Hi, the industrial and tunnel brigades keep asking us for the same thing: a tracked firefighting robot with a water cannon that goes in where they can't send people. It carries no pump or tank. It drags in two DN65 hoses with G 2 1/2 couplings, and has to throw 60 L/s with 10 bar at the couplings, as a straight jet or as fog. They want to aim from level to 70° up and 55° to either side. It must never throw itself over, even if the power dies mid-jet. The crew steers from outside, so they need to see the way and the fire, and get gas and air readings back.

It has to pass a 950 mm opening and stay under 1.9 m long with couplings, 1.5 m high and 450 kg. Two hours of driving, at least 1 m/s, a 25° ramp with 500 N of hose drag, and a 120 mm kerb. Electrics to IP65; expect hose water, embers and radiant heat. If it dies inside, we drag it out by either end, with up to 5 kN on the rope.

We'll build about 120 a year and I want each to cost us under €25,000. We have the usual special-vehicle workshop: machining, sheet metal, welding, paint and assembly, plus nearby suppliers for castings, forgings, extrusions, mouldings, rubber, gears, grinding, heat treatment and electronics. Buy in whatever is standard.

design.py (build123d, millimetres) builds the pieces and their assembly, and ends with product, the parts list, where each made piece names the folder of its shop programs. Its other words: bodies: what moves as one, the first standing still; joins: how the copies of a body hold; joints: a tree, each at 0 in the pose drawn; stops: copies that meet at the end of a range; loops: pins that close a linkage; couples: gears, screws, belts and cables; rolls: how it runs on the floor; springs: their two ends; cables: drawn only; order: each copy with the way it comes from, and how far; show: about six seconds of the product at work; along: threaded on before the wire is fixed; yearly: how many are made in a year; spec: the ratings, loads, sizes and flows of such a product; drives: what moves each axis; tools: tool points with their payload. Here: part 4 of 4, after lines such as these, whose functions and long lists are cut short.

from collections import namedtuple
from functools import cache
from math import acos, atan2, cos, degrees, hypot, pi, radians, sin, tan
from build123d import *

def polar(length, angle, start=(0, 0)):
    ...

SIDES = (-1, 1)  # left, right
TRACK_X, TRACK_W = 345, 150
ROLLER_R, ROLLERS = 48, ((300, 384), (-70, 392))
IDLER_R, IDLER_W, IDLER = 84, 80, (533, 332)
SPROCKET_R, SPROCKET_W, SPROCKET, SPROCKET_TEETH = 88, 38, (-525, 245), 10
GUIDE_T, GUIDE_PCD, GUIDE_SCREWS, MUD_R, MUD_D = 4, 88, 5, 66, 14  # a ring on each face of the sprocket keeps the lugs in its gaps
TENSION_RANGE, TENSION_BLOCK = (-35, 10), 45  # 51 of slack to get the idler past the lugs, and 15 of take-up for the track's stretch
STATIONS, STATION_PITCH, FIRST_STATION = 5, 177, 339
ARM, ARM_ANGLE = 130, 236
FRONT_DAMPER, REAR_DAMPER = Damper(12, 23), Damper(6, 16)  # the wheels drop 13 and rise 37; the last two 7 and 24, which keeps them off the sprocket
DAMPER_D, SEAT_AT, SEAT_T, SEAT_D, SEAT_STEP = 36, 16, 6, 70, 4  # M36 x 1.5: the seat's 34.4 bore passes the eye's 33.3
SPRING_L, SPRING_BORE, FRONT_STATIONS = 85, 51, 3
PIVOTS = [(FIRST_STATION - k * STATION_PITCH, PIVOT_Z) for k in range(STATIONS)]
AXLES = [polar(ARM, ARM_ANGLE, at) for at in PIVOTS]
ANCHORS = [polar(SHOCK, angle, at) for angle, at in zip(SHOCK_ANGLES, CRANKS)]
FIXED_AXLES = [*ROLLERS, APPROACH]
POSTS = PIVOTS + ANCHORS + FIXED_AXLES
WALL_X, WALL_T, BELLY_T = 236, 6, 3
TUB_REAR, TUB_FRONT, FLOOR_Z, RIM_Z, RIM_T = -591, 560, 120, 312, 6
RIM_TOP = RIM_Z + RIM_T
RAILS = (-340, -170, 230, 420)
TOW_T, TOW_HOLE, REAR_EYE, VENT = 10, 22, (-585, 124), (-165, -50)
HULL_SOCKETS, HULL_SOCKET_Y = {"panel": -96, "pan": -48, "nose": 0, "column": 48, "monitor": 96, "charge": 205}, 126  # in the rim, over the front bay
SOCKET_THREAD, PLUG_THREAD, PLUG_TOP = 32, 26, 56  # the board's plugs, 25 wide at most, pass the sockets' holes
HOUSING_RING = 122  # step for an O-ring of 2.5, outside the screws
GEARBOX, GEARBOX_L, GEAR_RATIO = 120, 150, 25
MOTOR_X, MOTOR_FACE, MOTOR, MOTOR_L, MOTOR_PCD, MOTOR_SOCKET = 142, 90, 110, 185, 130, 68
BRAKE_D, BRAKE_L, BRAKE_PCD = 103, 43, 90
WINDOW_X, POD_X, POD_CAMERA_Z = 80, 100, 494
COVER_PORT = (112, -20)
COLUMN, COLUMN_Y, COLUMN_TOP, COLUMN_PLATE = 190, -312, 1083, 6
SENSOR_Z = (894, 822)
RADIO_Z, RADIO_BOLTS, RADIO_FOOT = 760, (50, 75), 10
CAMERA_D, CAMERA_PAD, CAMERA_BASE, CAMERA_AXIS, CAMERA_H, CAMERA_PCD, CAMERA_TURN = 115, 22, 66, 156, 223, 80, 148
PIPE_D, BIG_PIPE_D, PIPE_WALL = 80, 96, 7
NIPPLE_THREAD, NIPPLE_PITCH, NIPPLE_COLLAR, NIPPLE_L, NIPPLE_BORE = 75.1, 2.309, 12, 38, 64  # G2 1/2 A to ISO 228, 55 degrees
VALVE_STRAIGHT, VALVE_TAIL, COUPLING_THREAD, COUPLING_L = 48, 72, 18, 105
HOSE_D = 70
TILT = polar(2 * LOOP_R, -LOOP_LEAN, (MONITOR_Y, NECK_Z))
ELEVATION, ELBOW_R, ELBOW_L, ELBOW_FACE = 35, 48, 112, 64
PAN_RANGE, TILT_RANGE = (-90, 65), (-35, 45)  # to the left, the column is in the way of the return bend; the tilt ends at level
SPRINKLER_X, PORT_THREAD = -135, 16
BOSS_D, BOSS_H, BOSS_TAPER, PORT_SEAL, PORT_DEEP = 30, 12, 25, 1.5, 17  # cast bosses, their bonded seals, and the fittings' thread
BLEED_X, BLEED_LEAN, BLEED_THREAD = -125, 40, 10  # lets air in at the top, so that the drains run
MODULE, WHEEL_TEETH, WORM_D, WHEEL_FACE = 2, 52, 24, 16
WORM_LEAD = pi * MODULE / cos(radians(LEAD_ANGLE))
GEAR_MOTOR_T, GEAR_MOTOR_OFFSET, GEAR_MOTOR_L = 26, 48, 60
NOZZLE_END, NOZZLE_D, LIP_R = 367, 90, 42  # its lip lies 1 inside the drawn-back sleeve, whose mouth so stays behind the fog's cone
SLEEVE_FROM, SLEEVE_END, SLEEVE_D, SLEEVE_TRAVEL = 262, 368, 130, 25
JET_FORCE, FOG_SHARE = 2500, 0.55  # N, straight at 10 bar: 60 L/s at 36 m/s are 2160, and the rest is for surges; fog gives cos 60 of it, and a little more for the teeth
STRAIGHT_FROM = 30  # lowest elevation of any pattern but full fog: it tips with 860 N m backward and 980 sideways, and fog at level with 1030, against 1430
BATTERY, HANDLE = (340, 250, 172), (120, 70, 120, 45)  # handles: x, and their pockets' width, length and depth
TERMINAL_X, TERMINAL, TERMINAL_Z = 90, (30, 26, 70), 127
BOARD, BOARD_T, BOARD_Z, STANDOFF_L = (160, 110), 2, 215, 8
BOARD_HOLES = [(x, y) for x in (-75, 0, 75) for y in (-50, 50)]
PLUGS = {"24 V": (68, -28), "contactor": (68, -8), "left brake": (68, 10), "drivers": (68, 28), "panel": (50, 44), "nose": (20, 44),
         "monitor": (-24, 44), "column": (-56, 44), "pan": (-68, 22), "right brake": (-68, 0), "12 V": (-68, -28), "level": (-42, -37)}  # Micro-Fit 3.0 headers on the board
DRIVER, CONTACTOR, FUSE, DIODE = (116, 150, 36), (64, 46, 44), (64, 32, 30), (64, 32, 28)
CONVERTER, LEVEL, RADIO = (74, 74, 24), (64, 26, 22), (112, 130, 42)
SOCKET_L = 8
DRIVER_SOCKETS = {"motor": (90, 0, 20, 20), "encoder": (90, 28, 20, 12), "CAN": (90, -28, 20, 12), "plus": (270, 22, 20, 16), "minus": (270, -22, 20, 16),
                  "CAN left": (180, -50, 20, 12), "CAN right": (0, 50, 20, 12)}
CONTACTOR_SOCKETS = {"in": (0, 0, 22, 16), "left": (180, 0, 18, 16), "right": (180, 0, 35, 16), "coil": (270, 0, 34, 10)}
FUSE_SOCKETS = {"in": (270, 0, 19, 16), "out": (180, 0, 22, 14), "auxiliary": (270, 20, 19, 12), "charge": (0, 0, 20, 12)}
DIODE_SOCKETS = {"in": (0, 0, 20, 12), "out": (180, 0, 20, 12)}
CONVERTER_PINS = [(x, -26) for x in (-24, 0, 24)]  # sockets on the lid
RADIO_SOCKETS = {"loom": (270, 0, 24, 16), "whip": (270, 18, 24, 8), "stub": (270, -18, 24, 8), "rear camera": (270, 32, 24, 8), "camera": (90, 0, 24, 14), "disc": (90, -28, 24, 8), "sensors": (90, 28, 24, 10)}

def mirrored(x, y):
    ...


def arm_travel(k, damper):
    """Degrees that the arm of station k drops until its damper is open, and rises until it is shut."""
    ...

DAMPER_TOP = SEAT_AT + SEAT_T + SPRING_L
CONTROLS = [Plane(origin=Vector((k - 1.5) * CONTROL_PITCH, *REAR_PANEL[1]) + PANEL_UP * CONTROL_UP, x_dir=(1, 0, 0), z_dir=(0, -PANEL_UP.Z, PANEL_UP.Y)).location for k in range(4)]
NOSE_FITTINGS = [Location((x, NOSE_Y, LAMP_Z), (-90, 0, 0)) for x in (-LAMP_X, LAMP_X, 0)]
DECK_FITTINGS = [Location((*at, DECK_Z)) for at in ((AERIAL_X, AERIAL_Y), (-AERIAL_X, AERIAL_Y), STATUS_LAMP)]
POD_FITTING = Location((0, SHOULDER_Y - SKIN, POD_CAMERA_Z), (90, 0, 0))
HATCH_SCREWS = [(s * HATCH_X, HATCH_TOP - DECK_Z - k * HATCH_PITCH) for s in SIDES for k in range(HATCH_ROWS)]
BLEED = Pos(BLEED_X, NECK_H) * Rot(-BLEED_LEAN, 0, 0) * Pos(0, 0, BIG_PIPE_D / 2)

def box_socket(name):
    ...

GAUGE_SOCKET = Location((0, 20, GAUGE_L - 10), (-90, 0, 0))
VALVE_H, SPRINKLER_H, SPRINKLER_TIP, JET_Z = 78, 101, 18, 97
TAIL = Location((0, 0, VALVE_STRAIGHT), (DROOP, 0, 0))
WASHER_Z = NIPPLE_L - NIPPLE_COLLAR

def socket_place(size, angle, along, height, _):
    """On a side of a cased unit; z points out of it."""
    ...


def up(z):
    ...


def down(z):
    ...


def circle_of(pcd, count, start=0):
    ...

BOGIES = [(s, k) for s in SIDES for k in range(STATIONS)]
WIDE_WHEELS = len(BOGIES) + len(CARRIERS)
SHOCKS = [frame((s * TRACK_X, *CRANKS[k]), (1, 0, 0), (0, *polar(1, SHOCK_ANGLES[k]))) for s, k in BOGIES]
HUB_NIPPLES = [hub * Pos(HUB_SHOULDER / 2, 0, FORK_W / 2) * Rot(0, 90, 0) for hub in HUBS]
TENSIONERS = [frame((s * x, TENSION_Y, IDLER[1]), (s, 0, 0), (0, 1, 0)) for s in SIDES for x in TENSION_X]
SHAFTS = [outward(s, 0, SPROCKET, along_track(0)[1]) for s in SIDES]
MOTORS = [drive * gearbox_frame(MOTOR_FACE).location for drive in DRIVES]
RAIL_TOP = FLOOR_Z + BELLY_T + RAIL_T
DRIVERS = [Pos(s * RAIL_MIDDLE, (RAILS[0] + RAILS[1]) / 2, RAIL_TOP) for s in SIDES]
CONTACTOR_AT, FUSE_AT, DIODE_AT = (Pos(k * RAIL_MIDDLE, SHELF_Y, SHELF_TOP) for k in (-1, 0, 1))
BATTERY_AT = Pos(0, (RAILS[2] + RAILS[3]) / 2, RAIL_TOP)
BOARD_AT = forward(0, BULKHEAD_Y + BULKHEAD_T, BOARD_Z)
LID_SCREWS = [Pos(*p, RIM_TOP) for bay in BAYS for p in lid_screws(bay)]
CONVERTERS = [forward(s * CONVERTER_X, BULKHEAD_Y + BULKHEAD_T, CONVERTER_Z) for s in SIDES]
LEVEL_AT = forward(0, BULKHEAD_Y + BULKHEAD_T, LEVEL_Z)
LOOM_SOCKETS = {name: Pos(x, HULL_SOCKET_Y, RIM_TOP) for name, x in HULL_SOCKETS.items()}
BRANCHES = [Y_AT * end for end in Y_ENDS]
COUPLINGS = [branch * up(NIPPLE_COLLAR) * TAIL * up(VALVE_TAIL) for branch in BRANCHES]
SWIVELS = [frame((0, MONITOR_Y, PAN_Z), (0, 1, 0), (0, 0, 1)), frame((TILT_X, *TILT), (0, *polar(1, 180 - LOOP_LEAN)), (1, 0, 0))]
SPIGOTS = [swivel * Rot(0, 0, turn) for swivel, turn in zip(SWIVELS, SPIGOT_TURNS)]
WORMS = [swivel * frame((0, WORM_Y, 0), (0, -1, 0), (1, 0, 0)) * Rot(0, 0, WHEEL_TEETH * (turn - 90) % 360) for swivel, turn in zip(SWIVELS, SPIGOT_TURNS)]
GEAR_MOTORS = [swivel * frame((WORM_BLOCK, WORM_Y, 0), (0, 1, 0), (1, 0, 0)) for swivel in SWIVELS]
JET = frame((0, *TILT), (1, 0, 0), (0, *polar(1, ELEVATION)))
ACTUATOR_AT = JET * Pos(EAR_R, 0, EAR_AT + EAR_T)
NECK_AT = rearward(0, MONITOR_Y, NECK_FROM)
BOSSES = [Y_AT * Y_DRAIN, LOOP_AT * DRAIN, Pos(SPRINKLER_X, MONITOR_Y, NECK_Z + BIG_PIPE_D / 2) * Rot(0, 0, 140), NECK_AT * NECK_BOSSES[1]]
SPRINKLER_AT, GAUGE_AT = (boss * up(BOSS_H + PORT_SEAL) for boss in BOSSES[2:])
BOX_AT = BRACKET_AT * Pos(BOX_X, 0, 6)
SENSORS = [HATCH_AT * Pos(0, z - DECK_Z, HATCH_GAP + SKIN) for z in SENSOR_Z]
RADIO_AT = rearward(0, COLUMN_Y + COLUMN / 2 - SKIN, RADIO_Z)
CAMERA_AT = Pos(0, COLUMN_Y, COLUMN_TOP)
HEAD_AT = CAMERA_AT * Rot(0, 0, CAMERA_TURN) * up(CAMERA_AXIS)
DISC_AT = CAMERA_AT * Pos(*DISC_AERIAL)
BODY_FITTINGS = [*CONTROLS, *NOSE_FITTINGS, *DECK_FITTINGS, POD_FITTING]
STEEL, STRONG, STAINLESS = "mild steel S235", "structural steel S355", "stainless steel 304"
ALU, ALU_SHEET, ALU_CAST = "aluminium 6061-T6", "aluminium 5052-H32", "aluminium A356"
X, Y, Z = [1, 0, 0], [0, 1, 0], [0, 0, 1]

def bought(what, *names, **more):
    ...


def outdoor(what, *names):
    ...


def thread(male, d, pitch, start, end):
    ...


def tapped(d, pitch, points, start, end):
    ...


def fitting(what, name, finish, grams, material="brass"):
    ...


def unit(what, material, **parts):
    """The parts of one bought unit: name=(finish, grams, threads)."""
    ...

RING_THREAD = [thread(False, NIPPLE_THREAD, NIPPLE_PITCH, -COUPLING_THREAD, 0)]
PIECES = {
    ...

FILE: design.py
    **unit("pan-tilt camera 12 V 15 W, IP66, stepper motors with encoders, slip ring", "aluminium A380", Camera_foot=("black rubber", 350, tapped(6, 1, circle_of(CAMERA_PCD, 4), 0, 14)),
           Camera_base=("#e4e6e2 paint", 750), Camera_yoke=("#e4e6e2 paint", 700), Camera_head=("#e4e6e2 paint", 600), Camera_window=("black glass", 40)),
    **bought("LiFePO4 battery 48 V 60 Ah with protection board, thermistor, 200 A breaker and lifting handles", "Battery", material="steel DC01", finish="blue paint", grams=27000),
    **bought("brushless motor driver 48 V, 50 A, 110 A peak, CAN, precharge", "Motor driver", material="aluminium A380", finish="aluminium", grams=1100),
    **bought("DC contactor 48 V 200 A, coil 24 V", "Contactor", material="PBT-GF30", finish="black plastic", grams=420),
    **bought("fuse holder with main fuse 150 A, auxiliary fuse 15 A and charge fuse 25 A, 80 V", "Main fuse", material="PBT-GF30", finish="black plastic", grams=150),
    **bought("ideal diode module 80 V 40 A", "Charge diode", material="aluminium A380", finish="aluminium", grams=90),
    **bought("two-axis inclinometer 12 V 0.5 W, CAN", "Inclinometer", material="PBT-GF30", finish="black plastic", grams=70),
    **bought("pressure transmitter 0 to 16 bar, 24 V 0.5 W, CAN, M16 x 1.5, IP67", "Pressure transmitter", material=STAINLESS, finish="stainless steel", grams=110,
             threads=[thread(True, PORT_THREAD, 1.5, 0, -PORT_DEEP)]),
    **bought("DC-DC converter 48 V to 24 V, 15 A, remote on-off", "Converter 24 V", material="aluminium A380", finish="aluminium", grams=300),
    **bought("DC-DC converter 48 V to 12 V, 10 A, remote on-off", "Converter 12 V", material="aluminium A380", finish="aluminium", grams=300),
    **bought("data and video radio 12 V 12 W, 1000 m, aerial sockets", "Radio", material="aluminium A380", finish="black paint", grams=650, threads=tapped(5, 0.8, mirrored(*RADIO_BOLTS), 0, RADIO_FOOT)),
    **bought("monitor junction box with hand-set receiver 24 V, IP67", "Junction box", material="aluminium A380", finish="#222022 paint", grams=700),
    **fitting("emergency stop button 22 mm, twist release, 2 NC, IP67", "Emergency stop button", "#b0101a plastic", 60, "PA6"),
    **fitting("key switch 22 mm, 2 NO, IP67", "Power switch", "#221416 plastic", 70, "PA6"),
    **fitting("latching push switch 22 mm, IP67", "Lamp switch", "#221416 plastic", 40, "PA6"),
    **fitting("charging socket 60 V 20 A with cap, M22, IP67", "Charging socket", "#221416 plastic", 60, "PA6"),
    **fitting("LED lamp 24 V 10 W, M22, IP67", "Head lamp", "chrome", 160, "aluminium A380"),
    **fitting("driving camera 12 V 2 W, M22, IP68", "Driving camera", "black paint", 70, "aluminium A380"),
    **fitting("LED signal lamp with buzzer 24 V 1 W, M22", "Status lamp", "#f1e6d8 plastic", 30, "PC"),
    **fitting("whip aerial 433 MHz on a spring foot, M22", "Whip aerial", "#3a3a3c paint", 220, STAINLESS),
    **fitting("stub aerial 2.4 GHz, M22", "Stub aerial", "#d8c8a8 plastic", 70, "ASA"),
    **fitting("satellite aerial on a post, M22", "Disc aerial", "black plastic", 110, "ASA"),
    **fitting("six-gas sensor head 12 V, RS-485, M22", "Gas sensor", "brass", 120, "brass C360"),
    **fitting("temperature and humidity sensor head 12 V, RS-485, M22", "Climate sensor", "brass", 120, "brass C360"),
    **bought("solenoid valve 24 V 8 W, 16 bar, M16 x 1.5", "Sprinkler valve", material=STAINLESS, finish="#5b5b5e paint", grams=420,
             threads=[thread(True, PORT_THREAD, 1.5, 0, -PORT_DEEP), thread(False, PORT_THREAD, 1.5, VALVE_H, VALVE_H - 22)]),
    **bought("drain cock M16 x 1.5", "Drain cock", material=STAINLESS, finish="black paint", grams=70, threads=[thread(True, PORT_THREAD, 1.5, 0, -PORT_DEEP)]),
    **bought("air bleed screw with taper thread M10 x 1, 16 bar", "Bleed screw", material=STAINLESS, finish="black paint", grams=18, threads=[thread(True, BLEED_THREAD, 1, 0, -PIPE_WALL)]),
    **unit("swivel inlet DN65 with non-return flap, G2 1/2, 30 degree droop", ALU_CAST, Inlet_check_valve=("#1d1d1f paint", 450, [thread(False, NIPPLE_THREAD, NIPPLE_PITCH, 0, WASHER_Z)]),
           Inlet_elbow=("#1d1d1f paint", 650, [thread(True, NIPPLE_THREAD, NIPPLE_PITCH, *(tuple((TAIL * up(z)).position) for z in (VALVE_TAIL - COUPLING_THREAD, VALVE_TAIL)))])),
    **bought("flat washer 65 x 74 x 3 for a DN65 hose thread", "Inlet washer", material="rubber EPDM", finish="black rubber", grams=4),
    **unit("fire hose quick coupling DN65, G2 1/2", ALU, Left_coupling_ring=("#8b9690 paint", 300, RING_THREAD), Right_coupling_ring=("#b8283c paint", 300, RING_THREAD), Hose_tail=("#2f7a52 paint", 450)),
    **bought("throated worm wheel DIN 3975, module 2, 52 teeth, right hand, centrifugally cast CuSn12, bore 80 with keyway", "Worm wheel", material="phosphor bronze", finish="bronze", grams=660),

    **unit("ball bearing 6004-2RS, 20 x 42 x 12, sealed and greased for life", "bearing steel 100Cr6", Wheel_bearing_inner_ring=("steel", 24), Wheel_bearing_outer_ring=("steel", 45)),
    **unit("angular contact ball bearing 7201-2RS, 12 x 32 x 10", "bearing steel 100Cr6", Worm_bearing_inner_ring=("steel", 12), Worm_bearing_outer_ring=("steel", 25)),
    **unit("ball bearing 6208-2RS, 40 x 80 x 18", "bearing steel 100Cr6", Drive_bearing_inner_ring=("steel", 130), Drive_bearing_outer_ring=("steel", 240)),
    **unit("ball bearing 61916-2RS, 80 x 110 x 16", "bearing steel 100Cr6", Swivel_bearing_inner_ring=("steel", 160), Swivel_bearing_outer_ring=("steel", 230)),
    **bought("flanged composite bush 20 x 23 x 16.5, flange 30, with grease pockets", "Arm bush", material="steel with bronze and acetal lining", finish="tin-plated steel", grams=16),
    **bought("rotary shaft seal 40 x 62 x 7, type AS, nbr", "Shaft seal", material="rubber", finish="black rubber", grams=26),
    **bought("rotary shaft seal 85 x 100 x 9, type AS, nbr", "Weather seal", material="rubber", finish="black rubber", grams=40),
    **bought("ORING 75x3.5", "Swivel O-ring", material="rubber EPDM"),
    **bought("ORING 95x3", "Flange O-ring", material="rubber EPDM"),
    **bought("ORING 85x3", "Sleeve O-ring", material="rubber EPDM"),
    **bought("ORING 72x3", "Nozzle O-ring", material="rubber EPDM"),
    **bought(f"ORING {HOUSING_RING}x2.5", "Housing O-ring", material="rubber EPDM"),
    **bought("bonded seal M8, 8.7 x 14 x 1, nitrile, 400 bar", "Housing screw seal", "Gearbox screw seal", material=STAINLESS, finish="stainless steel", grams=0.6),
    **bought("bonded seal M16, 16.7 x 24 x 1.5, nitrile, 400 bar", "Port seal", material=STAINLESS, finish="stainless steel", grams=2),
    **bought("membrane vent plug M20 x 1.5, IP68", "Vent plug", material="PA6", finish="black plastic", grams=8, threads=[thread(True, 20, 1.5, 0, -8)]),
    **bought("oval sleeve grommet for a 90 x 50 slot", "Port grommet", material="rubber EPDM", finish="black rubber", grams=9),
    **bought("hardened dowel pin ISO 8734 8 m6 x 16, C1", "Limit pin", material="stainless steel 420", finish="stainless steel", grams=6),
    **bought("shaft circlip DIN 471 80 x 2.5, groove 76.5 x 2.65", "Spigot circlip", material="stainless spring steel 301", finish="stainless steel", grams=28, flexible=True),
    **bought("parallel key 10 x 8 x 70, DIN 6885 A", "Drive key", material="steel C45", finish="steel", grams=43),
    **bought("parallel key 6 x 6 x 20, DIN 6885 A", "Wheel key", material="steel C45", finish="steel", grams=5),
    **bought("parallel key 4 x 4 x 16, DIN 6885 A", "Worm key", material="steel C45", finish="steel", grams=2),
    **bought("grease nipple DIN 71412 A M6", "Grease nipple", "Arm grease nipple", material=STAINLESS, finish="stainless steel", grams=3, threads=[thread(True, 6, 1, 0, -5)]),
    **bought("keyed panel socket M32 x 1.5 with pigtail, IP68", "Hull socket", material="brass C360", finish="nickel", grams=90,
             threads=[thread(True, SOCKET_THREAD, 1.5, 0, -8), thread(True, PLUG_THREAD, 1.5, 6, 20)]),
    **bought("keyed cable plug with coupling nut and gland, IP68", "Loom plug", material="brass C360", finish="nickel", grams=70, threads=[thread(False, PLUG_THREAD, 1.5, 8, 20)]),
    **bought("panel nut M22 x 1", "Panel nut", material="brass C360", finish="nickel", grams=10, threads=[thread(False, 22, 1, 0, 5)]),
    **bought("hexagon standoff M3 x 8, male and female", "Board standoff", material="brass C360", finish="brass", grams=2, threads=[thread(True, 3, 0.5, 0, -6), thread(False, 3, 0.5, STANDOFF_L, 2)]),
    **bought("sleeve grommet for a 40 hole, 17 long", "Cable bush", material="rubber EPDM", finish="black rubber", grams=10),
    **bought("sleeve grommet for a 40 hole, 6 long", "Cover grommet", material="rubber EPDM", finish="black rubber", grams=5),
    **bought("slotted shims 25 x 25 for M6, 0.5 to 2 thick, packed to the gap (4 nominal)", "Body shim", material=STAINLESS, finish="stainless steel", grams=16),
    **bought("CLINCH M6", "Clinch nut"),
    **bought("CLINCH M5", "Hatch nut"),
    **outdoor("ISO4017 M10x25", "Side plate bolt, thread lock", "Sprocket bolt, thread lock"),
    **outdoor("ISO4017 M10x100", "Tension screw"),
    **outdoor("ISO7040 M10", "Tension nut"),
    **outdoor("ISO4017 M8x25", "Inlet bolt, thread lock"),
    **outdoor("ISO4762 M10x120", "Fork screw, thread lock"),
    **outdoor("ISO4762 M10x30", "Baffle screw, thread lock"),
    **outdoor("ISO4762 M8x40", "Seat screw"),
    **outdoor("ISO4762 M8x30", "Housing screw, thread lock", "Motor screw, thread lock", "Swivel screw"),
    **outdoor("ISO4762 M8x25", "Flange screw"),
    **outdoor("ISO4762 M8x20", "Gearbox screw, thread lock"),
    **bought("ISO4762 M8x16", "Column screw, thread lock"),
    **outdoor("ISO4762 M6x35", "Cap screw"),
    **outdoor("ISO4762 M6x16", "Camera screw", "Rod screw, thread lock"),
    **outdoor("ISO4762 M6x12", "Lid screw, thread lock"),  # the lock also seals the rim's tapped holes
    **bought("ISO4762 M6x10", "Rail screw, thread lock", "Battery screw, thread lock"),
    **bought("ISO4762 M5x55", "Brake screw, thread lock"),
    **outdoor("ISO4762 M5x16", "Actuator screw"),
    **outdoor("ISO4762 M5x10", "Box screw, thread lock"),
    **outdoor("ISO4762 M4x35", "Gear motor screw"),
    **outdoor("ISO4762 M4x16", "Worm cover screw"),
    **outdoor("ISO4762 M4x12", "Sleeve screw, thread lock"),
    **bought("ISO4762 M4x10", "Encoder screw", "Converter screw"),
    **bought("ISO4762 M3x6", "Board screw"),
    **outdoor("ISO7380 M6x20", "Body screw, thread lock"),
    **outdoor("ISO7380 M6x16", "Guide screw, thread lock"),
    **outdoor("ISO7380 M5x10", "Radio screw, thread lock"),
    **outdoor("ISO7380 M5x8", "Hatch screw, thread lock"),
    **bought("spacer washer 6.4 x 12 x 2", "Lid washer", material=STAINLESS, finish="stainless steel", grams=1.3),
    **outdoor("ISO7089 M5", "Hatch washer"),
    **outdoor("ISO7093 M10", "Pivot washer"),
}
PIECES["Spring seat"]["threads"] = [thread(False, DAMPER_D, 1.5, 0, SEAT_T + SEAT_STEP)]


# ======== Mechanism and order of assembly
def of(name, unit=0, count=1):
    """The copies of a piece that belong to one of several like units."""
    return [f"{name}-{unit * count + k + 1}" for k in range(count)]


def one(name, unit=0):
    return f"{name}-{unit + 1}"


def first(*names):
    return [one(name) for name in names]


def spot(place, *at):
    return list((place * Pos(*at) if at else place).position)


def axis(place, sign=1, along=(0, 0, 1)):
    return list(((place * Pos(*along)).position - place.position) * sign)


def times(way, length):
    return [v * length for v in way]


def put(names, way=None, travel=None, **more):
    return {"put": [names] if isinstance(names, str) else names, **({"from": list(way), "travel": travel} if way else {}), **more}


def group(name, *steps):
    return {"group": name, "steps": list(steps)}


BODIES, JOINTS, JOINS, COUPLES, LOOPS, STOPS, SPRINGS, DRIVEN = {"hull": []}, [], [], [], [], [], [], []
SIDE_NAMES = ("left", "right")


def joint(name, kind, on, moves, at, way, **more):
    BODIES[name] = moves
    JOINTS.append({"name": name, "type": kind, "on": on, "moves": name, "at": list(at), "axis": list(way), **more})


def join(how, base, *others):
    JOINS.extend([other, base, how] for other in others)


def bearing(name, k):
    return [one(f"{name} bearing inner ring", k), one(f"{name} bearing outer ring", k)]


def wheel_set(name, copy, number, on, i, at):
    """A wheel with its two bearings: its hinge, the track that turns it, and the group in which it is built."""
    rings, out = [bearing("Wheel", 2 * number + k) for k in (0, 1)], times(X, SIDES[i])
    between = one("Wheel distance tube", number) if number < WIDE_WHEELS else one("Idler distance tube", number - WIDE_WHEELS)
    joint(name, "hinge", on, [copy, *(r[1] for r in rings)], (SIDES[i] * TRACK_X, *at), X)
    if on != "hull":
        BODIES[on] += [between, *(r[0] for r in rings)]
    join("press", copy, *(r[1] for r in rings))
    COUPLES.append({"follows": name, "drive": f"{SIDE_NAMES[i]} sprocket", "between": [copy, one("Sprocket", i)], "belt": one("Track", i)})
    return group(name, put(copy), put(rings[0], times(X, -SIDES[i]), 30), put(between, out, 80), put(rings[1], out, 30))


def station_steps(i, k):
    n, side = i * STATIONS + k, SIDES[i]
    out, back, name = times(X, side), times(X, -side), f"{SIDE_NAMES[i]} station {k + 1}"
    if k < FRONT_STATIONS:
        travel, (body, rod_, spring) = arm_travel(k, FRONT_DAMPER), (one(part, i * FRONT_STATIONS + k) for part in ("Damper body", "Damper rod", "Suspension spring"))
    else:
        travel, (body, rod_, spring) = arm_travel(k, REAR_DAMPER), (one(part, n - (i + 1) * FRONT_STATIONS) for part in ("Rear damper body", "Rear damper rod", "Rear spring"))
    arm, damper, piston, wheel = (f"{SIDE_NAMES[i]} {part} {k + 1}" for part in ("arm", "damper", "damper rod", "road wheel"))
    hub, plates, bushes, nipple = one("Arm hub", n), [one("Inner arm plate", n), one("Outer arm plate", n)], of("Arm bush", n, 2), one("Arm grease nipple", n)
    sleeves, spacers = ([one(f"{what} {part}", n) for what in ("Wheel", "Eye")] for part in ("sleeve", "spacer"))
    seat, screws = one("Spring seat", n), of("Fork screw, thread lock", n, 2)
    joint(arm, "hinge", "hull", [hub, *plates, *bushes, nipple, *sleeves, *spacers, *screws], (side * TRACK_X, *PIVOTS[k]), times(X, -1), range=travel)
    joint(damper, "hinge", arm, [body, seat, spring], spot(SHOCKS[n]), X)
    joint(piston, "slide", damper, [rod_], spot(SHOCKS[n]), axis(SHOCKS[n]))
    LOOPS.append({"between": [piston, "hull"], "at": [side * TRACK_X, *ANCHORS[k]], "axis": X})
    STOPS.extend({"joint": arm, "at": end, "between": [rod_, body]} for end in travel)  # a dropping wheel presses the track into the hollow
    SPRINGS.append({"copy": spring, "from": [damper, spot(SHOCKS[n], 0, 0, SEAT_AT + SEAT_T)], "to": [piston, spot(SHOCKS[n], 0, 0, DAMPER_TOP)]})
    join("weld", hub, *plates)
    join("press", hub, *bushes)
    wheel_group = wheel_set(wheel, one("Road wheel", n), n, arm, i, AXLES[k])
    wheel_group["steps"].append(put(spacers[0], out, 20))
    return [group(name, put(hub), put(plates[0], back, 20), put(plates[1], out, 20), put(bushes[0], back, 25), put(bushes[1], out, 25), put(nipple, axis(HUB_NIPPLES[n]), 15),
                  wheel_group, put(f"@{wheel}", (0, *polar(1, ARM_ANGLE)), 100), put(sleeves[0], back, 120), put(screws[0], back, 130),
                  group(damper, put([body, rod_]), put(spring, axis(SHOCKS[n], -1), 140), put(seat, axis(SHOCKS[n], -1), 45), put(spacers[1], out, 20)),
                  put(f"@{damper}", axis(SHOCKS[n]), 60), put(sleeves[1], back, 120), put(screws[1], back, 130)),
            put(f"@{name}", out, 180), put(one("Shock spacer", n), out, 60)]


def guide_steps(i, k):
    """The inner (0) or the outer guide ring of a sprocket."""
    way = times(X, SIDES[i] * SIDES[k])
    return [put(one("Guide ring", 2 * i + k), way, 70), put(of("Guide screw, thread lock", 2 * i + k, GUIDE_SCREWS), way, 25)]


def drive_steps(i):
    side, name = SIDES[i], SIDE_NAMES[i]
    out, back = times(X, side), times(X, -side)
    shaft, sprocket, keys, housing = one("Drive shaft", i), one("Sprocket", i), of("Drive key", i, 2), one("Drive housing", i)
    gearbox, motor, brake = ([one(f"{what} {part}", i) for part in parts] for what, parts in (("Gearbox", ("case", "output", "input")), ("Track motor", ("stator", "rotor")), ("Brake", ("body", "disc"))))
    rings, key_way = [bearing("Drive", 2 * i + k) for k in (0, 1)], axis(SHAFTS[i], along=(1, 0, 0))
    joint(f"{name} sprocket", "hinge", "hull", [sprocket, shaft, *keys, one("End washer", i), one("Sprocket bolt, thread lock", i), gearbox[1], *(r[0] for r in rings),
                                                *of("Guide ring", i, 2), *of("Guide screw, thread lock", i, 2 * GUIDE_SCREWS)], (side * TRACK_X, *SPROCKET), X)
    joint(f"{name} motor", "hinge", "hull", [motor[1], gearbox[2], brake[1]], spot(MOTORS[i]), Y)
    COUPLES.append({"follows": f"{name} motor", "drive": f"{name} sprocket", "ratio": side * GEAR_RATIO, "between": [gearbox[2], gearbox[1]], "unit": True})
    DRIVEN.append({"joint": f"{name} sprocket", "by": motor, "rated": 130, "peak": 330, "speed": 720, "brake": True})
    join("press", shaft, *(r[0] for r in rings), *keys)
    join("press", housing, one("Shaft seal", i), *(r[1] for r in rings))
    return [group(f"{name} drive", put(gearbox), put(motor, Y, 60), put(of("Motor screw, thread lock", i, 4), Y, 40), put(brake, Y, 70), put(of("Brake screw, thread lock", i, 3), Y, 65),
                  put(one("Track encoder", i), Y, 25), put(of("Encoder screw", i, 2), Y, 25)),
            put(f"@{name} drive", path=[times(back, 40), times(Y, 30), times(Z, 250)]), put(of("Gearbox screw seal", i, 4), out, 20), put(of("Gearbox screw, thread lock", i, 4), out, 30),
            # The housing stands on the press. A tube through its empty seal seat backs the outer bearing as the shaft goes in, and a sleeve presses the inner bearing on both rings at once
            group(f"{name} hub", put(housing), put(rings[1], back, 75), put(shaft, back, 190), put(rings[0], back, 110), put(one("Shaft seal", i), out, 110), put(one("Housing O-ring", i), back, 100), put(keys, key_way, 15)),
            put(f"@{name} hub", out, 100), put(of("Housing screw seal", i, 6), out, 80), put(of("Housing screw, thread lock", i, 6), out, 80),
            group(f"{name} drive wheel", put(sprocket), *guide_steps(i, 0)), put(f"@{name} drive wheel", out, 90), put(one("End washer", i), out, 10), put(one("Sprocket bolt, thread lock", i), out, 35)]


def track_steps(i):
    side, name = SIDES[i], SIDE_NAMES[i]
    out, (axle, shoe, plate) = times(X, side), (one(part, i) for part in ("Idler axle", "Idler shoe", "Side plate"))
    screws, nuts, blocks = (of(f"Tension {part}", i, 2) for part in ("screw", "nut", "block"))
    steps = [put(of("Pivot pin", i, STATIONS) + of("Shock post", i, STATIONS) + of("Roller axle", i, len(FIXED_AXLES)), out, 30), *(step for k in range(STATIONS) for step in station_steps(i, k))]
    wheels = {f"{name} roller {k + 1}": copy for k, copy in enumerate(of("Carrier roller", i, len(ROLLERS)))} | {f"{name} approach wheel": one("Road wheel", len(BOGIES) + i)}
    for k, ((wheel, copy), at) in enumerate(zip(wheels.items(), FIXED_AXLES)):
        n = i * len(FIXED_AXLES) + k
        steps += [wheel_set(wheel, copy, len(BOGIES) + n, "hull", i, at), put(f"@{wheel}", out, 130), put(one("Roller spacer", n), out, 30)]
    joint(f"{name} tensioner", "slide", "hull", [axle, shoe], (side * TRACK_X, *IDLER), Y, range=list(TENSION_RANGE), holds_by=[screws[0], axle],
          after={f"{name} lock nut {k + 1}": 180 for k in (0, 1)})
    for k, (screw, driven) in enumerate(zip(screws, (axle, shoe))):
        turning, at = f"{name} tension screw {k + 1}", spot(TENSIONERS[2 * i + k])
        joint(turning, "hinge", "hull", [screw], at, Y)
        joint(f"{name} lock nut {k + 1}", "screw", turning, [nuts[k]], at, times(Y, -1), pitch=1.5, range=[0, 360], holds_by=[nuts[k], blocks[k]])  # clamps the block against the screw's head
        COUPLES.append({"follows": turning, "drive": f"{name} tensioner", "ratio": -360 / 1.5, "between": [screw, driven]})
    STOPS.extend({"joint": f"{name} tensioner", "at": at, "between": [shoe, plate]} for at in TENSION_RANGE)
    join("weld", plate, blocks[1])
    # With the idler off, the endless track has 200 of slack, and its lugs clear every rim. The idler goes into it on the axle run back; here the track gives way
    return [*steps, put(axle, out, 20), put(nuts[0], Z, 60), put(screws[0], Y, 110), put(one("Track", i), in_place="wound"),
            wheel_set(f"{name} idler", one("Idler", i), WIDE_WHEELS + i, f"{name} tensioner", i, IDLER), put(f"@{name} idler", out, 130, aside={one("Track", i): [0, 35, 22]}),
            *guide_steps(i, 1), group(f"{name} side plate", put(plate), put(blocks[1], Y, 20), put(shoe, times(X, -side), 30), put(nuts[1], out, 30), put(screws[1], Y, 110)),
            put(f"@{name} side plate", out, 50), put(of("Pivot washer", i, STATIONS), out, 10), put(of("Side plate bolt, thread lock", i, len(POSTS)), out, 35)]


def swivel_steps(i, name, on, carried, travel):
    flow, against, along = axis(SWIVELS[i]), axis(SWIVELS[i], -1), axis(WORMS[i])
    case, cap, spigot, wheel, worm = (one(part, i) for part in ("Swivel case", "Swivel cap", "Spigot", "Worm wheel", "Worm"))
    big, small = ([bearing(kind, 2 * i + k) for k in (0, 1)] for kind in ("Swivel", "Worm"))
    motor, limits, seals = [one("Gear motor case", i), one("Gear motor hub", i)], of("Limit pin", i, 2), of("Flange O-ring", i, 2)
    joint(name, "hinge", on, [spigot, wheel, one("Wheel key", i), one("Spigot circlip", i), *(r[0] for r in big), *limits, seals[1], *of("Flange screw", i, 4), *carried],
          spot(SWIVELS[i]), flow, range=list(travel))
    joint(f"{name} worm", "hinge", on, [worm, one("Worm key", i), motor[1], *(r[0] for r in small)], spot(WORMS[i]), along)
    if on != "hull":
        BODIES[on] += [case, cap, motor[0], seals[0], *(r[1] for r in big + small), *(one(part, i) for part in ("Swivel O-ring", "Weather seal", "Grease nipple", "Worm cover")),
                       *(c for part in ("Cap screw", "Worm cover screw", "Gear motor screw") for c in of(part, i, 4)), *of("Swivel screw", 0, 4)]
    COUPLES.append({"follows": f"{name} worm", "drive": name, "ratio": WHEEL_TEETH, "between": [worm, wheel]})
    DRIVEN.append({"joint": name, "by": motor, "rated": 95, "peak": 115, "speed": 10})  # 4.5 N m x 52 at 41%; the bridge limits 2.4 A to 2.9; the worm locks itself
    join("press", spigot, *(r[0] for r in big), one("Wheel key", i), *limits)
    join("press", worm, *(r[0] for r in small), one("Worm key", i))
    join("press", cap, big[0][1])
    join("press", case, one("Weather seal", i), big[1][1], *(r[1] for r in small))
    return [group(f"{name} swivel", put(case), put(big[1], against, 70), put(one("Weather seal", i), flow, 20),
                  group(f"{name} spigot", put(spigot), put(limits, flow, 25)), put(f"@{name} spigot", flow, 100), put(one("Wheel key", i), path=[times(axis(SPIGOTS[i], along=(1, 0, 0)), 5), times(against, 80)]),
                  put(wheel, against, 80), put(big[0], against, 40), put(one("Spigot circlip", i), against, 30),
                  put(worm, along, 140, lead=WORM_LEAD, at=spot(WORMS[i])), put(small[0], times(along, -1), 25), put(small[1], along, 80),
                  put(one("Worm cover", i), times(along, -1), 15), put(of("Worm cover screw", i, 4), times(along, -1), 25),
                  put(one("Worm key", i), axis(WORMS[i], along=(1, 0, 0)), 10), put(motor, along, 70), put(of("Gear motor screw", i, 4), along, 45),
                  group(f"{name} cap", put(cap), put(one("Swivel O-ring", i), against, 20)), put(f"@{name} cap", against, 45), put(of("Cap screw", i, 4), against, 50),
                  put(one("Grease nipple", i), axis(SWIVELS[i], along=(0, 1, 0)), 15), put(seals[0], against, 10), put(seals[1], flow, 10))]


def fitted(name, number, place):
    """A panel fitting and its nut."""
    return [put(name, axis(place), 45), put(one("Panel nut", number), axis(place, -1), 36)]


def port(k, *fitting):
    """The seal of a boss, and what screws into it."""
    return [put(copy, axis(BOSSES[k]), 30) for copy in (one("Port seal", k), *fitting)]


def panel_steps(*numbers):
    return [step for k in numbers for step in fitted(PANEL_FITTINGS[k], k, BODY_FITTINGS[k])]


PANEL_FITTINGS = [*first("Emergency stop button", "Power switch", "Lamp switch", "Charging socket"), *of("Head lamp", 0, 2), "Driving camera-1",
                  *first("Whip aerial", "Stub aerial", "Status lamp"), "Driving camera-2"]
DOWN, REAR, LEFT = times(Z, -1), times(Y, -1), times(X, -1)
INTO_BAY, INTO_REAR_BAY = ([times(way, travel), times(Z, 220)] for way, travel in ((Y, 90), (REAR, 45)))
JET_WAY, JET_BACK = axis(JET), axis(JET, -1)

join("weld", "Tub belly-1", *of("Tub wall", 0, 2), *first("Rear bulkhead", "Front bulkhead", "Tub rim", "Feed flange", "Switch shelf"), *of("Floor rail", 0, len(RAILS)), *of("Towing eye", 0, 2))
join("weld", "Tub rim-1", *of("Tub wall", 0, 2), *first("Pedestal", "Rear bulkhead", "Front bulkhead"))
join("weld", "Pedestal cap-1", "Pedestal-1")
join("weld", "Feed pipe-1", *first("Feed flange", "Pedestal cap", "Monitor seat"))  # TIG; the pipe is tested at 16 bar once its flanges are milled
join("glue", "Tub rim-1", "Rear gasket-1", "Front gasket-1")
for i, bulkhead in enumerate(first("Rear bulkhead", "Front bulkhead")):
    join("press", bulkhead, *of("Port grommet", i, 2))
for i in (0, 1):
    join("weld", one("Tub wall", i), *of("Post boss", i, len(POSTS)), one("Tension block", 2 * i), one("Tension rib", i), one("Towing eye", i),
         *first("Rear bulkhead", "Front bulkhead", "Switch shelf"))
    join("weld", one("Tension block", 2 * i), one("Tension rib", i))
    join("weld", one("Body side", i), *first("Deck", "Rear panel", "Column seat"))
    join("weld", one("Hood side", i), "Hood-1")
    join("press", one("Body side", i), *of("Clinch nut", i, 2))
    join("press", one("Hood side", i), *of("Clinch nut", 2 + i, 2))
    join("weld", one("Pod cheek", i), "Camera pod-1")
join("weld", "Deck-1", *first("Rear panel", "Rear cover", "Camera pod", "Column seat"))
join("weld", "Hood-1", "Top cover-1")
join("weld", "Column front-1", *first("Column rear", "Column foot", "Column cap"))
join("weld", "Column rear-1", *first("Column foot", "Column cap"))
join("press", "Column rear-1", *of("Hatch nut", 0, len(HATCH_SCREWS)))  # clinched: the sheet flows into their undercut, as with the covers' nuts
join("glue", "Column rear-1", "Hatch gasket-1")
join("press", "Column foot-1", "Cable bush-1")
join("press", "Rear cover-1", "Cover grommet-1")
join("weld", "Y-piece-1", *of("Nipple", 0, 2))
join("weld", "Neck-1", *first("Return bend", "Box bracket"))
join("weld", "Outlet elbow-1", "Outlet nipple-1")
join("weld", "Outlet nipple-1", "Actuator plate-1")
join("press", "Nozzle body-1", "Nozzle O-ring-1")  # squeezed all round in its groove

ORDER = [
    put("Tub belly-1"), put(of("Floor rail", 0, len(RAILS)) + first("Rear bulkhead"), Z, 220), put("Feed pipe-1", path=[times(Y, 20), times(Z, 150)]), put(first("Front bulkhead", "Switch shelf"), Z, 220),
    put("Tub wall-1", LEFT, 30), put("Tub wall-2", X, 30), put("Feed flange-1", REAR, 30), put("Tub rim-1", Z, 220), put("Pedestal-1", Z, 220), put("Pedestal cap-1", Z, 90), put("Monitor seat-1", Z, 30),
    put(of("Towing eye", 0, 2), Y, 30),
    *(put(names, times(X, s), 30) for i, s in enumerate(SIDES)
      for names in ([*of("Post boss", i, len(POSTS)), one("Tension block", 2 * i)], one("Tension rib", i))),
    put(of("Port grommet", 0, 2), path=INTO_REAR_BAY), put(of("Port grommet", 1, 2), path=INTO_BAY),
    put(of("Motor driver", 0, 2), Z, 220), put(first("Contactor", "Main fuse", "Charge diode"), path=[times(Z, 2), times(REAR, 25), times(Z, 100)]), put(of("Rail screw, thread lock", 0, 14), Z, 20),
    *drive_steps(0), *drive_steps(1),
    put(of("Board standoff", 0, len(BOARD_HOLES)), path=INTO_BAY), put(first("Controller board", "Converter 24 V", "Converter 12 V", "Inclinometer"), path=INTO_BAY),
    put(of("Board screw", 0, len(BOARD_HOLES)) + of("Converter screw", 0, 6), path=INTO_BAY), put("Battery-1", Z, 220), put(of("Battery screw, thread lock", 0, 4), Z, 20),
    put(of("Hull socket", 0, len(HULL_SOCKETS)) + first("Vent plug", "Rear gasket", "Front gasket"), Z, 20), put(of("Lid washer", 0, len(LID_SCREWS)), Z, 20),
    put("Rear lid-1", (0, -0.1, 1), 250), put("Front lid-1", (0, 0.1, 1), 250), put(of("Lid screw, thread lock", 0, len(LID_SCREWS)), Z, 20),
    *swivel_steps(0, "monitor pan", "hull", [*first("Neck", "Return bend", "Bleed screw", "Pressure transmitter", "Box bracket", "Junction box", "Sprinkler valve", "Sprinkler body", "Sprinkler cap"),
                                            *of("Box screw, thread lock", 0, 4), *(one("Port seal", k) for k in (1, 2, 3)), "Drain cock-2"], PAN_RANGE),
    put("@monitor pan swivel", Z, 60), put(of("Seat screw", 0, 4), DOWN, 45),
    group("inlet", put("Y-piece-1"), *(put(one("Nipple", i), axis(BRANCHES[i]), 20) for i in (0, 1)), *port(0, "Drain cock-1")),
    put("Inlet gasket-1", REAR, 20), put("@inlet", REAR, 30), put(of("Inlet bolt, thread lock", 0, 4), REAR, 28),
    *(put(names, axis(BRANCHES[i]), 40) for i in (0, 1) for names in (one("Inlet washer", i), [one("Inlet check valve", i), one("Inlet elbow", i)])),
    group("body", put("Deck-1"), put("Column seat-1", DOWN, 20), put("Rear cover-1", Z, 90),
          group("pod", put("Camera pod-1"), put("Pod cheek-1", LEFT, 20), put("Pod cheek-2", X, 20)), put("@pod", (0, -1, 1), 40),
          put("Rear panel-1", REAR, 30), put("Body side-1", LEFT, 20), put("Body side-2", X, 20), put(of("Clinch nut", 0, 2), X, 15), put(of("Clinch nut", 1, 2), LEFT, 15),
          *panel_steps(0, 1, 2, 3, 7, 8, 9, 10), put("Cover grommet-1", Z, 20)),
    *track_steps(0), *track_steps(1),
    group("gooseneck", put("Neck-1"), put("Box bracket-1", REAR, 20),
          put("Return bend-1", LEFT, 30), *port(1, "Drain cock-2"), put("Bleed screw-1", axis(NECK_AT * BLEED), 15)),
    put("@gooseneck", Z, 30), put(of("Flange screw", 0, 4), Z, 30),
    *swivel_steps(1, "monitor tilt", "monitor pan", [*first("Outlet elbow", "Actuator plate", "Nozzle body", "Vane ring", "Baffle", "Baffle screw, thread lock", "Sleeve O-ring", "Sleeve actuator case"),
                                                    *first("Outlet nipple", "Nozzle O-ring"), *of("Actuator screw", 0, 2)], TILT_RANGE),
    put("@monitor tilt swivel", path=[times(X, 31), times(axis(WORMS[1]), -120), times(Y, 200)]), put(of("Swivel screw", 0, 4), LEFT, 40),
    group("outlet", put("Outlet elbow-1"), put("Outlet nipple-1", JET_WAY, 20), put("Actuator plate-1", JET_WAY, 60)), put("@outlet", X, 30), put(of("Flange screw", 1, 4), X, 30),
    put(first("Sleeve actuator case", "Sleeve actuator rod"), JET_WAY, 20), put(of("Actuator screw", 0, 2), JET_BACK, 25),
    group("nozzle", put("Nozzle body-1"), put("Vane ring-1", JET_BACK, 60), put("Baffle-1", JET_WAY, 200), put("Baffle screw, thread lock-1", JET_BACK, 80),
          put("Nozzle O-ring-1", JET_BACK, 45), put("Sleeve O-ring-1", JET_WAY, 40)), put("@nozzle", JET_WAY, 150),
    group("sleeve", put("Nozzle sleeve-1"), put("Sleeve yoke-1", JET_BACK, 10), put(of("Sleeve screw, thread lock", 0, 3), JET_BACK, 20), put("Fog teeth-1", JET_WAY, 10), put(of("Sleeve screw, thread lock", 1, 3), JET_WAY, 20)),
    put("@sleeve", JET_WAY, 125), put("Rod screw, thread lock-1", JET_WAY, 18),
    put("Junction box-1", REAR, 20), put(of("Box screw, thread lock", 0, 4), REAR, 20), *port(2, *first("Sprinkler valve", "Sprinkler body", "Sprinkler cap")), *port(3, "Pressure transmitter-1"),
    # Either cover comes off on four screws, with the monitor and the tracks left on: the hood is drawn forward on the slack of its loom, which bares all six plugs
    put("@body", path=[times(REAR, 85), times(Z, 140), times(REAR, 50), times(Z, 40), times(REAR, 570)]),
    put(of("Body shim", 0, 4), Z, 30), put(of("Body screw, thread lock", 0, 2), LEFT, 25), put(of("Body screw, thread lock", 1, 2), X, 25),
    group("column", put("Column rear-1"), put(of("Hatch nut", 0, len(HATCH_SCREWS)), Y, 15), put("Column foot-1", DOWN, 20), put("Column front-1", (-1, 1, 0), 30), put("Column cap-1", Z, 20)),
    put("@column", Z, 30), put([*of("Column screw, thread lock", 0, 4), "Cable bush-1"], path=[times(Z, 80), times(REAR, 250)]),
    put(first("Camera foot", "Camera base", "Camera yoke", "Camera head", "Camera window"), Z, 30), put(of("Camera screw", 0, 4), path=[times(DOWN, 60), times(REAR, 250)]),
    put("Disc aerial-1", path=[times(Z, 45), times(X, 60)]), put(one("Panel nut", len(BODY_FITTINGS) + 2), path=[times(DOWN, 60), times(LEFT, 40), times(REAR, 200)]),

    put("Radio-1", REAR, 220), put(of("Radio screw, thread lock", 0, 4), Y, 20),
    group("hatch", put("Column hatch-1"), *fitted("Gas sensor-1", len(BODY_FITTINGS), SENSORS[0]), *fitted("Climate sensor-1", len(BODY_FITTINGS) + 1, SENSORS[1])),
    put("Hatch gasket-1", REAR, 10), put(of("Hatch washer", 0, len(HATCH_SCREWS)), REAR, 10), put("@hatch", REAR, 50), put(of("Hatch screw, thread lock", 0, len(HATCH_SCREWS)), REAR, 20),
    put(of("Loom plug", 0, len(HULL_SOCKETS)), Z, 20),
    group("hood", put("Hood-1"), put("Top cover-1", Z, 90), put("Hood side-1", LEFT, 20), put("Hood side-2", X, 20), put(of("Clinch nut", 2, 2), X, 15), put(of("Clinch nut", 3, 2), LEFT, 15), *panel_steps(4, 5, 6)),
    put("@hood", Y, 720), put(of("Body shim", 1, 4), Z, 30), put(of("Body screw, thread lock", 2, 2), LEFT, 25), put(of("Body screw, thread lock", 3, 2), X, 25),
    *(put([f"{name} coupling ring-1", one("Hose tail", i)], axis(COUPLINGS[i]), 30) for i, name in enumerate(("Left", "Right"))),
]

joint("nozzle sleeve", "slide", "monitor tilt", [*first("Nozzle sleeve", "Sleeve yoke", "Fog teeth", "Sleeve actuator rod", "Rod screw, thread lock"), *of("Sleeve screw, thread lock", 0, 6)], spot(JET), JET_WAY, range=[0, SLEEVE_TRAVEL])
for i, name in enumerate(SIDE_NAMES):
    joint(f"{name} inlet", "hinge", "hull", [one("Inlet elbow", i), f"{name.title()} coupling ring-1", one("Hose tail", i)], spot(BRANCHES[i]), axis(BRANCHES[i]), holds_by="hand")
joint("camera pan", "hinge", "hull", ["Camera yoke-1"], spot(CAMERA_AT), Z)
joint("camera tilt", "hinge", "camera pan", first("Camera head", "Camera window"), spot(HEAD_AT), axis(HEAD_AT, along=(1, 0, 0)), range=[-15, 90])
DRIVEN += [{"joint": "nozzle sleeve", "by": first("Sleeve actuator case", "Sleeve actuator rod"), "rated": 500, "peak": 620, "speed": 15},
           {"joint": "camera pan", "by": first("Camera base", "Camera yoke"), "rated": 1, "peak": 2, "speed": 60},
           {"joint": "camera tilt", "by": first("Camera yoke", "Camera head"), "rated": 1, "peak": 2, "speed": 40}]


# ======== Cables
def cable(d, *corners, finish="black rubber"):
    """Laid from corner to corner, in bends of four diameters. A name among the corners is the body that carries those after it."""
    body, points, through = "hull", [], []
    for corner in corners:
        if isinstance(corner, str):
            body = corner
        else:
            points.append((body, Vector(*corner)))
    ways = [(b - a).normalized() for (_, a), (_, b) in zip(points, points[1:])]
    room = [(b - a).length / (1 if k in (0, len(ways) - 1) else 2) - 0.5 for k, ((_, a), (_, b)) in enumerate(zip(points, points[1:]))]
    for k, (body, at) in enumerate(points):
        if k in (0, len(ways)):
            through.append([body, list(at), list(ways[min(k, len(ways) - 1)])])
        else:
            by = min(4 * d * tan(radians(ways[k - 1].get_angle(ways[k])) / 2), room[k - 1], room[k])
            through += [[body, list(at - ways[k - 1] * by), list(ways[k - 1])], [body, list(at + ways[k] * by), list(ways[k])]]
    return {"d": d, "finish": finish, "through": through}


def lead(place, length, start=0):
    """A cable's end on a socket, and the corner to which it runs straight."""
    return [spot(place, 0, 0, start), spot(place, 0, 0, start + length)]


def socket(place, size, sockets, name, length):
    return lead(place * socket_place(size, *sockets[name]), length, SOCKET_L)


def driver(i, name, length=20):
    return socket(DRIVERS[i], DRIVER, DRIVER_SOCKETS, name, length)


def converter(i, k, y):
    """From socket k of a converter, counted from the robot's middle, forward as far as y."""
    x, start, z = spot(CONVERTERS[i], *CONVERTER_PINS[::-SIDES[i]][k], CONVERTER[2] + SOCKET_L)
    return [(x, start, z), (x, y, z)]


def shelf(at, size, sockets, name, x=None, y=None):
    """From a socket of a unit on the shelf, as far as x or y."""
    start = socket(at, size, sockets, name, 0)[0]
    return [start, (start[0] if x is None else x, start[1] if y is None else y, start[2])][:1 + (x is not None or y is not None)]


def contactor(name, **to):
    return shelf(CONTACTOR_AT, CONTACTOR, CONTACTOR_SOCKETS, name, **to)


def fuse(name, **to):
    return shelf(FUSE_AT, FUSE, FUSE_SOCKETS, name, **to)


def diode(name, **to):
    return shelf(DIODE_AT, DIODE, DIODE_SOCKETS, name, **to)


def terminal(side, z, x):
    """From the battery's plus (-1) or minus stud, to the right as far as x."""
    return [(side * TERMINAL_X + TERMINAL[0] / 2, TERMINAL_Y, z), (x, TERMINAL_Y, z)]


def to_driver(side, z, channel, turn, i, name):
    """Along the battery, through the bulkheads, under the feed pipe, and round to a driver's rear face; channel: x and z under the pipe; turn: y and z behind the drivers."""
    end = driver(i, name)[0]
    return [(side * 214, 200, z), (side * 140, 110, z), (side * 140, -115, z), (side * 64, -170, z - 50), (side * channel[0], -260, channel[1]), (side * channel[0], *turn), (end[0], turn[0], end[2]), end]


def radio(name, length):
    return socket(RADIO_AT, RADIO, RADIO_SOCKETS, name, length)


def box(name, length):
    return lead(BOX_AT * box_socket(name), length)


def behind(place, length, depth=34):
    return lead(place * down(-depth), length)


def plug(name, y):
    """From a header of the board forward as far as y."""
    x, start, z = spot(BOARD_AT, *PLUGS[name], STANDOFF_L + BOARD_T)
    return [(x, start, z), (x, y, z)]


def from_board(name, y, x, z, to):
    """Forward, round, and back through the bulkheads' ports as far as y = to."""
    return [*plug(name, y), (x, y, z), (x, to, z)]


def pigtail(d, name, y, *between):
    """From a header of the board, round at y, to its socket in the rim."""
    x, z = HULL_SOCKETS[name], RIM_Z - 3 - 3 * d
    return cable(d, *plug(name, y), *between, (x, y, z), (x, HULL_SOCKET_Y, z), (x, HULL_SOCKET_Y, RIM_TOP - 8))


def loom(name, top):
    """From a plug on the rim, up as far as top."""
    return lead(LOOM_SOCKETS[name], top - RIM_TOP - PLUG_TOP, PLUG_TOP)


def hose(i, *floor):
    start, way = COUPLINGS[i] * up(COUPLING_L), axis(COUPLINGS[i])
    return {"d": HOSE_D, "finish": "#cfc8b8 fabric", "through": [[f"{SIDE_NAMES[i]} inlet", spot(start), way], *(["hull", [x, y, HOSE_D / 2], [*polar(1, angle), 0]] for x, y, angle in floor)]}


TERMINAL_Y = BATTERY_AT.position.Y + (BATTERY[1] + TERMINAL[1]) / 2
PAIR_Z = [contactor(name)[0][2] for name in SIDE_NAMES]  # heights of the two drivers' leads
GEAR_MOTOR_SOCKETS = [at * Location((0, -GEAR_MOTOR_OFFSET - 34, GEAR_MOTOR_T / 2), (90, 0, 0)) for at in GEAR_MOTORS]
POWER, RETURN, SIGNAL = "red rubber", "black rubber", "grey rubber"

# Rails
#   48 V: battery with its breaker, 150 A fuse, contactor; 85 A, 220 A peak; from there a pair of 25 mm2 leads to each motor driver
#   48 V auxiliary: 15 A fuse, both converters, and back to the battery by a lead of their own; the key switch works their remote inputs
#   48 V charging, 20 A: socket, diode, 25 A fuse, battery; the diode keeps socket and lead dead without a charger
#   24 V, 15 A: converter, controller board; there a fuse each for brakes and contactor coil, pan and tilt motors, sleeve actuator, valve and junction box, sensors' regulator, head lamps, status lamp
#   12 V, 10 A: converter, controller board; a fuse each for the column and the front camera; the inclinometer
#   5 V, 0.5 A: regulator on the board; processor and both CAN buses; it stays on the board
#   5 V for sensors, 0.5 A: a second, short-proof regulator; the monitor's encoders, their RS-422 transceivers, and the potentiometer
# Loads and inputs
#   track motors, 43 A and 110 A peak, with Hall sensors and encoders: a driver each, on the hull's CAN bus
#   brakes, 1.1 A each, and contactor coil, 0.4 A: a MOSFET each, fed through the stop button, which so cuts the drives and drops the brakes
#   pan motor, 2.4 A: bridge U4, fed through the stop button; its absolute encoder: SSI on a clock pair and a data pair, transceiver U10; pan loom
#   tilt motor, 2.4 A: bridge U5, fed likewise; its encoder: transceiver U11; valve, 0.35 A: MOSFET;
#   sleeve actuator, 1.2 A, and potentiometer: bridge U6; the stop button bars its outward input, so that it can then only run back to fog;
#   pressure transmitter and hand-set receiver: a CAN bus of their own, U8 and U9; all by the junction box and the monitor loom, in its fire sleeve
#   inclinometer: the hull's CAN bus, a lead of its own
#   head lamps, 0.85 A: MOSFET, nose loom, which also carries the front camera
#   stop button, key switch, lamp switch, status lamp: panel loom
#   radio, and by it the pan-tilt camera, rear camera, gas and climate sensors and three aerials: column loom
CABLES = [
    cable(10, *terminal(-1, fuse("in")[0][2], 0), *fuse("in"), finish=POWER),
    cable(10, *fuse("out"), *contactor("in"), finish=POWER),
    cable(10, *contactor("left", x=-214), *to_driver(-1, PAIR_Z[0], (54, 178), (-385, 151), 0, "plus"), finish=POWER),
    cable(10, *contactor("right", x=-214), *to_driver(-1, PAIR_Z[1], (34, 195), (-412, 151), 1, "plus"), finish=POWER),
    cable(10, *terminal(1, PAIR_Z[0], 214), *to_driver(1, PAIR_Z[0], (54, 178), (-385, 151), 1, "minus"), finish=RETURN),
    cable(10, *terminal(1, PAIR_Z[1], 214), *to_driver(1, PAIR_Z[1], (34, 195), (-438, 178), 0, "minus"), finish=RETURN),
    cable(5, driver(0, "CAN right")[0], driver(1, "CAN left")[0], finish=SIGNAL),
    *(cable(12, *lead(MOTORS[i] * Pos(0, MOTOR_SOCKET), 130, MOTOR_L - 5), *driver(i, "motor", 47)[::-1], finish="orange rubber") for i in (0, 1)),
    *(cable(5, *lead(MOTORS[i], 35, MOTOR_L + BRAKE_L + 20), *driver(i, "encoder", 20)[::-1], finish=SIGNAL) for i in (0, 1)),
    *(cable(5, *from_board(f"{name} brake", 150, s * 116, 286, -120), (s * 150, -150, 305), *lead(MOTORS[i] * Pos(0, 36), 30, MOTOR_L + BRAKE_L)[::-1]) for i, (s, name) in enumerate(zip(SIDES, SIDE_NAMES))),
    cable(5, *from_board("drivers", 140, -106, 272, -125), *driver(0, "CAN", 37)[::-1], finish=SIGNAL),
    cable(5, *lead(LEVEL_AT, 25, LEVEL[2] + SOCKET_L), *plug("level", 156)[::-1], finish=SIGNAL),
    cable(5, *plug("contactor", 175), (-200, 175, 207), (-200, 466, 240), *contactor("coil", y=466)[::-1]),
    cable(7, *fuse("auxiliary", y=472), (20, 472, 175), (205, 472, 175), (205, 215, 164), *converter(1, 2, 165)[::-1], finish=POWER),
    cable(7, (TERMINAL_X, TERMINAL_Y, RAIL_TOP + TERMINAL_Z - TERMINAL[2] / 2), (TERMINAL_X, TERMINAL_Y, 150), (-205, TERMINAL_Y, 150), (-205, 215, 164), *converter(0, 2, 165)[::-1], finish=RETURN),
    cable(7, *converter(0, 1, 186), *converter(1, 1, 186)[::-1]),
    *(cable(6, *converter(i, 0, 160), *plug(name, 160)[::-1]) for i, name in enumerate(("24 V", "12 V"))),
    cable(6, *fuse("charge"), *diode("out"), finish=POWER),
    cable(6, (199, HULL_SOCKET_Y, RIM_TOP - 8), (199, HULL_SOCKET_Y, 288), (199, 200, 300), (199, 470, 300), *diode("in", x=199)[::-1], finish=POWER),
    cable(6, (211, HULL_SOCKET_Y, RIM_TOP - 8), (211, HULL_SOCKET_Y, 240), *terminal(1, 240, 211)[::-1], finish=RETURN),
    pigtail(8, "panel", 176), pigtail(5, "nose", 160), pigtail(5, "column", 162), pigtail(8, "monitor", 190), pigtail(6, "pan", 188, (-48, 188, 237)),
    cable(8, *loom("panel", 420), (-96, -150, 400), (-144, -440, 385), *behind(CONTROLS[0], 45)[::-1]),
    *(cable(5, *behind(CONTROLS[k], 25), *behind(CONTROLS[k + 1], 25)[::-1]) for k in (0, 1)),
    cable(5, *behind(CONTROLS[0], 30), *behind(DECK_FITTINGS[2], 40)[::-1]),
    cable(8, *loom("charge", 420), (165, -440, 385), *behind(CONTROLS[3], 45)[::-1], finish=POWER),
    cable(7, *loom("nose", 420), (0, 210, 420), (170, 230, 400), (170, 330, 400), (-140, 270, 400), (-140, 440, 490), behind(NOSE_FITTINGS[0], 0)[0]),  # with about 450 of slack
    *(cable(5, *behind(NOSE_FITTINGS[k], 30), *behind(NOSE_FITTINGS[2], 38, 26)[::-1]) for k in (0, 1)),
    cable(8, *loom("column", 410), (90, 60, 410), (80, -150, 410), (0, COLUMN_Y, 430), (0, COLUMN_Y, 570), *radio("loom", 45)[::-1]),
    *(cable(4, *radio(name, 30), (x, COLUMN_Y, 570), (x, COLUMN_Y, 455), *behind(place, 30)[::-1]) for name, x, place in (("whip", 11, DECK_FITTINGS[0]), ("stub", -11, DECK_FITTINGS[1]))),
    cable(4, *radio("rear camera", 30), (0, COLUMN_Y - 12, 570), (0, COLUMN_Y - 12, POD_CAMERA_Z), behind(POD_FITTING, 0, 26)[0]),
    cable(8, *radio("camera", 50), *lead(CAMERA_AT * down(0), 90)[::-1]),
    cable(4, *radio("disc", 40), *behind(DISC_AT, 50)[::-1]),
    cable(5, *radio("sensors", SENSOR_Z[0] - RADIO_Z - RADIO[1] / 2 - SOCKET_L), *behind(SENSORS[0], 40)[::-1], finish=SIGNAL),
    cable(5, *behind(SENSORS[0], 25), *behind(SENSORS[1], 25)[::-1], finish=SIGNAL),
    cable(7, *loom("pan", 395), *lead(GEAR_MOTOR_SOCKETS[0], 20)[::-1]),
    cable(14, *loom("monitor", 440), (*COVER_PORT, 450), (*COVER_PORT, 640), (200, -70, 640), "monitor pan", (120, -165, 660), *box("loom", 70)[::-1], finish="black fabric"),
    cable(7, "monitor pan", *box("tilt", 45), (-225, -20, 691), *lead(GEAR_MOTOR_SOCKETS[1], 41)[::-1]),
    cable(6, "monitor pan", *box("valve", 28), (-70, -45, 708), (-190, -30, 860), *lead(SPRINKLER_AT * Location((46, 15, 18), (-90, 0, 0)), 90)[::-1]),
    cable(6, "monitor pan", *box("sleeve", 30), (130, 20, 706), (130, *TILT), "monitor tilt", *lead(ACTUATOR_AT * Location((30, 0, 22), (0, 90, 0)), 30)[::-1]),
    cable(5, "monitor pan", *box("gauge", 20), *lead(GAUGE_AT * GAUGE_SOCKET, 40)[::-1], finish=SIGNAL),
    hose(0, (-430, -1400, -128), (-940, -2110, -120)),
    hose(1, (200, -1330, -110), (-330, -2050, -128)),
]

product = {
    "name": "Tracked firefighting robot",
    "yearly": 120,
    "pieces": PIECES,
    "bodies": BODIES,
    "joins": JOINS,
    "joints": JOINTS,
    "stops": STOPS,
    "loops": LOOPS,
    "couples": COUPLES,
    "springs": SPRINGS,
    "drives": DRIVEN,
    "rolls": {"along": Y, "wheels": [[f"{name} sprocket", one("Sprocket", i)] for i, name in enumerate(SIDE_NAMES)]},
    "tools": [{"on": "Nozzle body-1", "at": spot(JET, 0, 0, NOZZLE_END), "payload_kg": 3}],  # the water in the elbow and the barrel, twice over; the jet's reaction passes through both axes, and is under "loads"
    "cables": CABLES,
    "order": ORDER,
    "show": [
        {"move": {"roll": 600, "camera pan": -CAMERA_TURN}, "seconds": 2},
        {"move": {"monitor pan": 50, "monitor tilt": 25, "camera tilt": 25}, "seconds": 1.5},
        {"move": {"nozzle sleeve": SLEEVE_TRAVEL}, "seconds": 0.7},
        {"move": {"monitor pan": -50, "monitor tilt": STRAIGHT_FROM - ELEVATION, "camera pan": -CAMERA_TURN - 50, "camera tilt": -10}, "seconds": 1.5},
        {"move": {"nozzle sleeve": 0}, "seconds": 0.5},
        {"move": {"monitor tilt": -35}, "seconds": 0.7},
        {"move": {"monitor pan": 0, "monitor tilt": 0, "camera pan": 0, "camera tilt": 0, "roll": 0}, "seconds": 1.5},
    ],
    "spec": {
        "size": [2 * TRACK_X + TRACK_W, None, COLUMN_TOP + CAMERA_H],
        "grams": 380000,
        "volts": 48, "watts": 1400, "run_hours": 2, "use": "vehicle, outdoor, wet",  # watts: the mean while it drives
        "ip": 65,  # of the tub and of the units outside it; the red covers have open seams and only shed water
        # The jet as drawn, and at the two worst aims that the controller allows; locked tracks are dragged with 3 kN
        "loads": [*({"on": "Outlet elbow-1", "newtons": JET_FORCE * share, "way": [0, *polar(-1, elevation)]}
                    for elevation, share in ((ELEVATION, 1), (STRAIGHT_FROM, 1), (ELEVATION + TILT_RANGE[0], FOG_SHARE))),
                  {"on": "Baffle-1", "newtons": 3000, "way": JET_WAY}, {"in": "Feed pipe-1", "bar": 10}, {"in": "Neck-1", "bar": 10},
                  {"on": "Towing eye-1", "newtons": 5000, "way": Y}, {"on": "Tub wall-1", "newtons": 5000, "way": REAR, "at": [-WALL_X - WALL_T / 2, *REAR_EYE]}],
        # The nozzle's throat is a ring gap with the area of a round hole of 47; bore is the ball that passes it
        "flows": [{"of": "water", "bar": 10, "in": spot(at, 0, 0, COUPLING_L - 10), "out": spot(JET, 0, 40, NOZZLE_END + 3), "bore": 6} for at in COUPLINGS],
    },
}
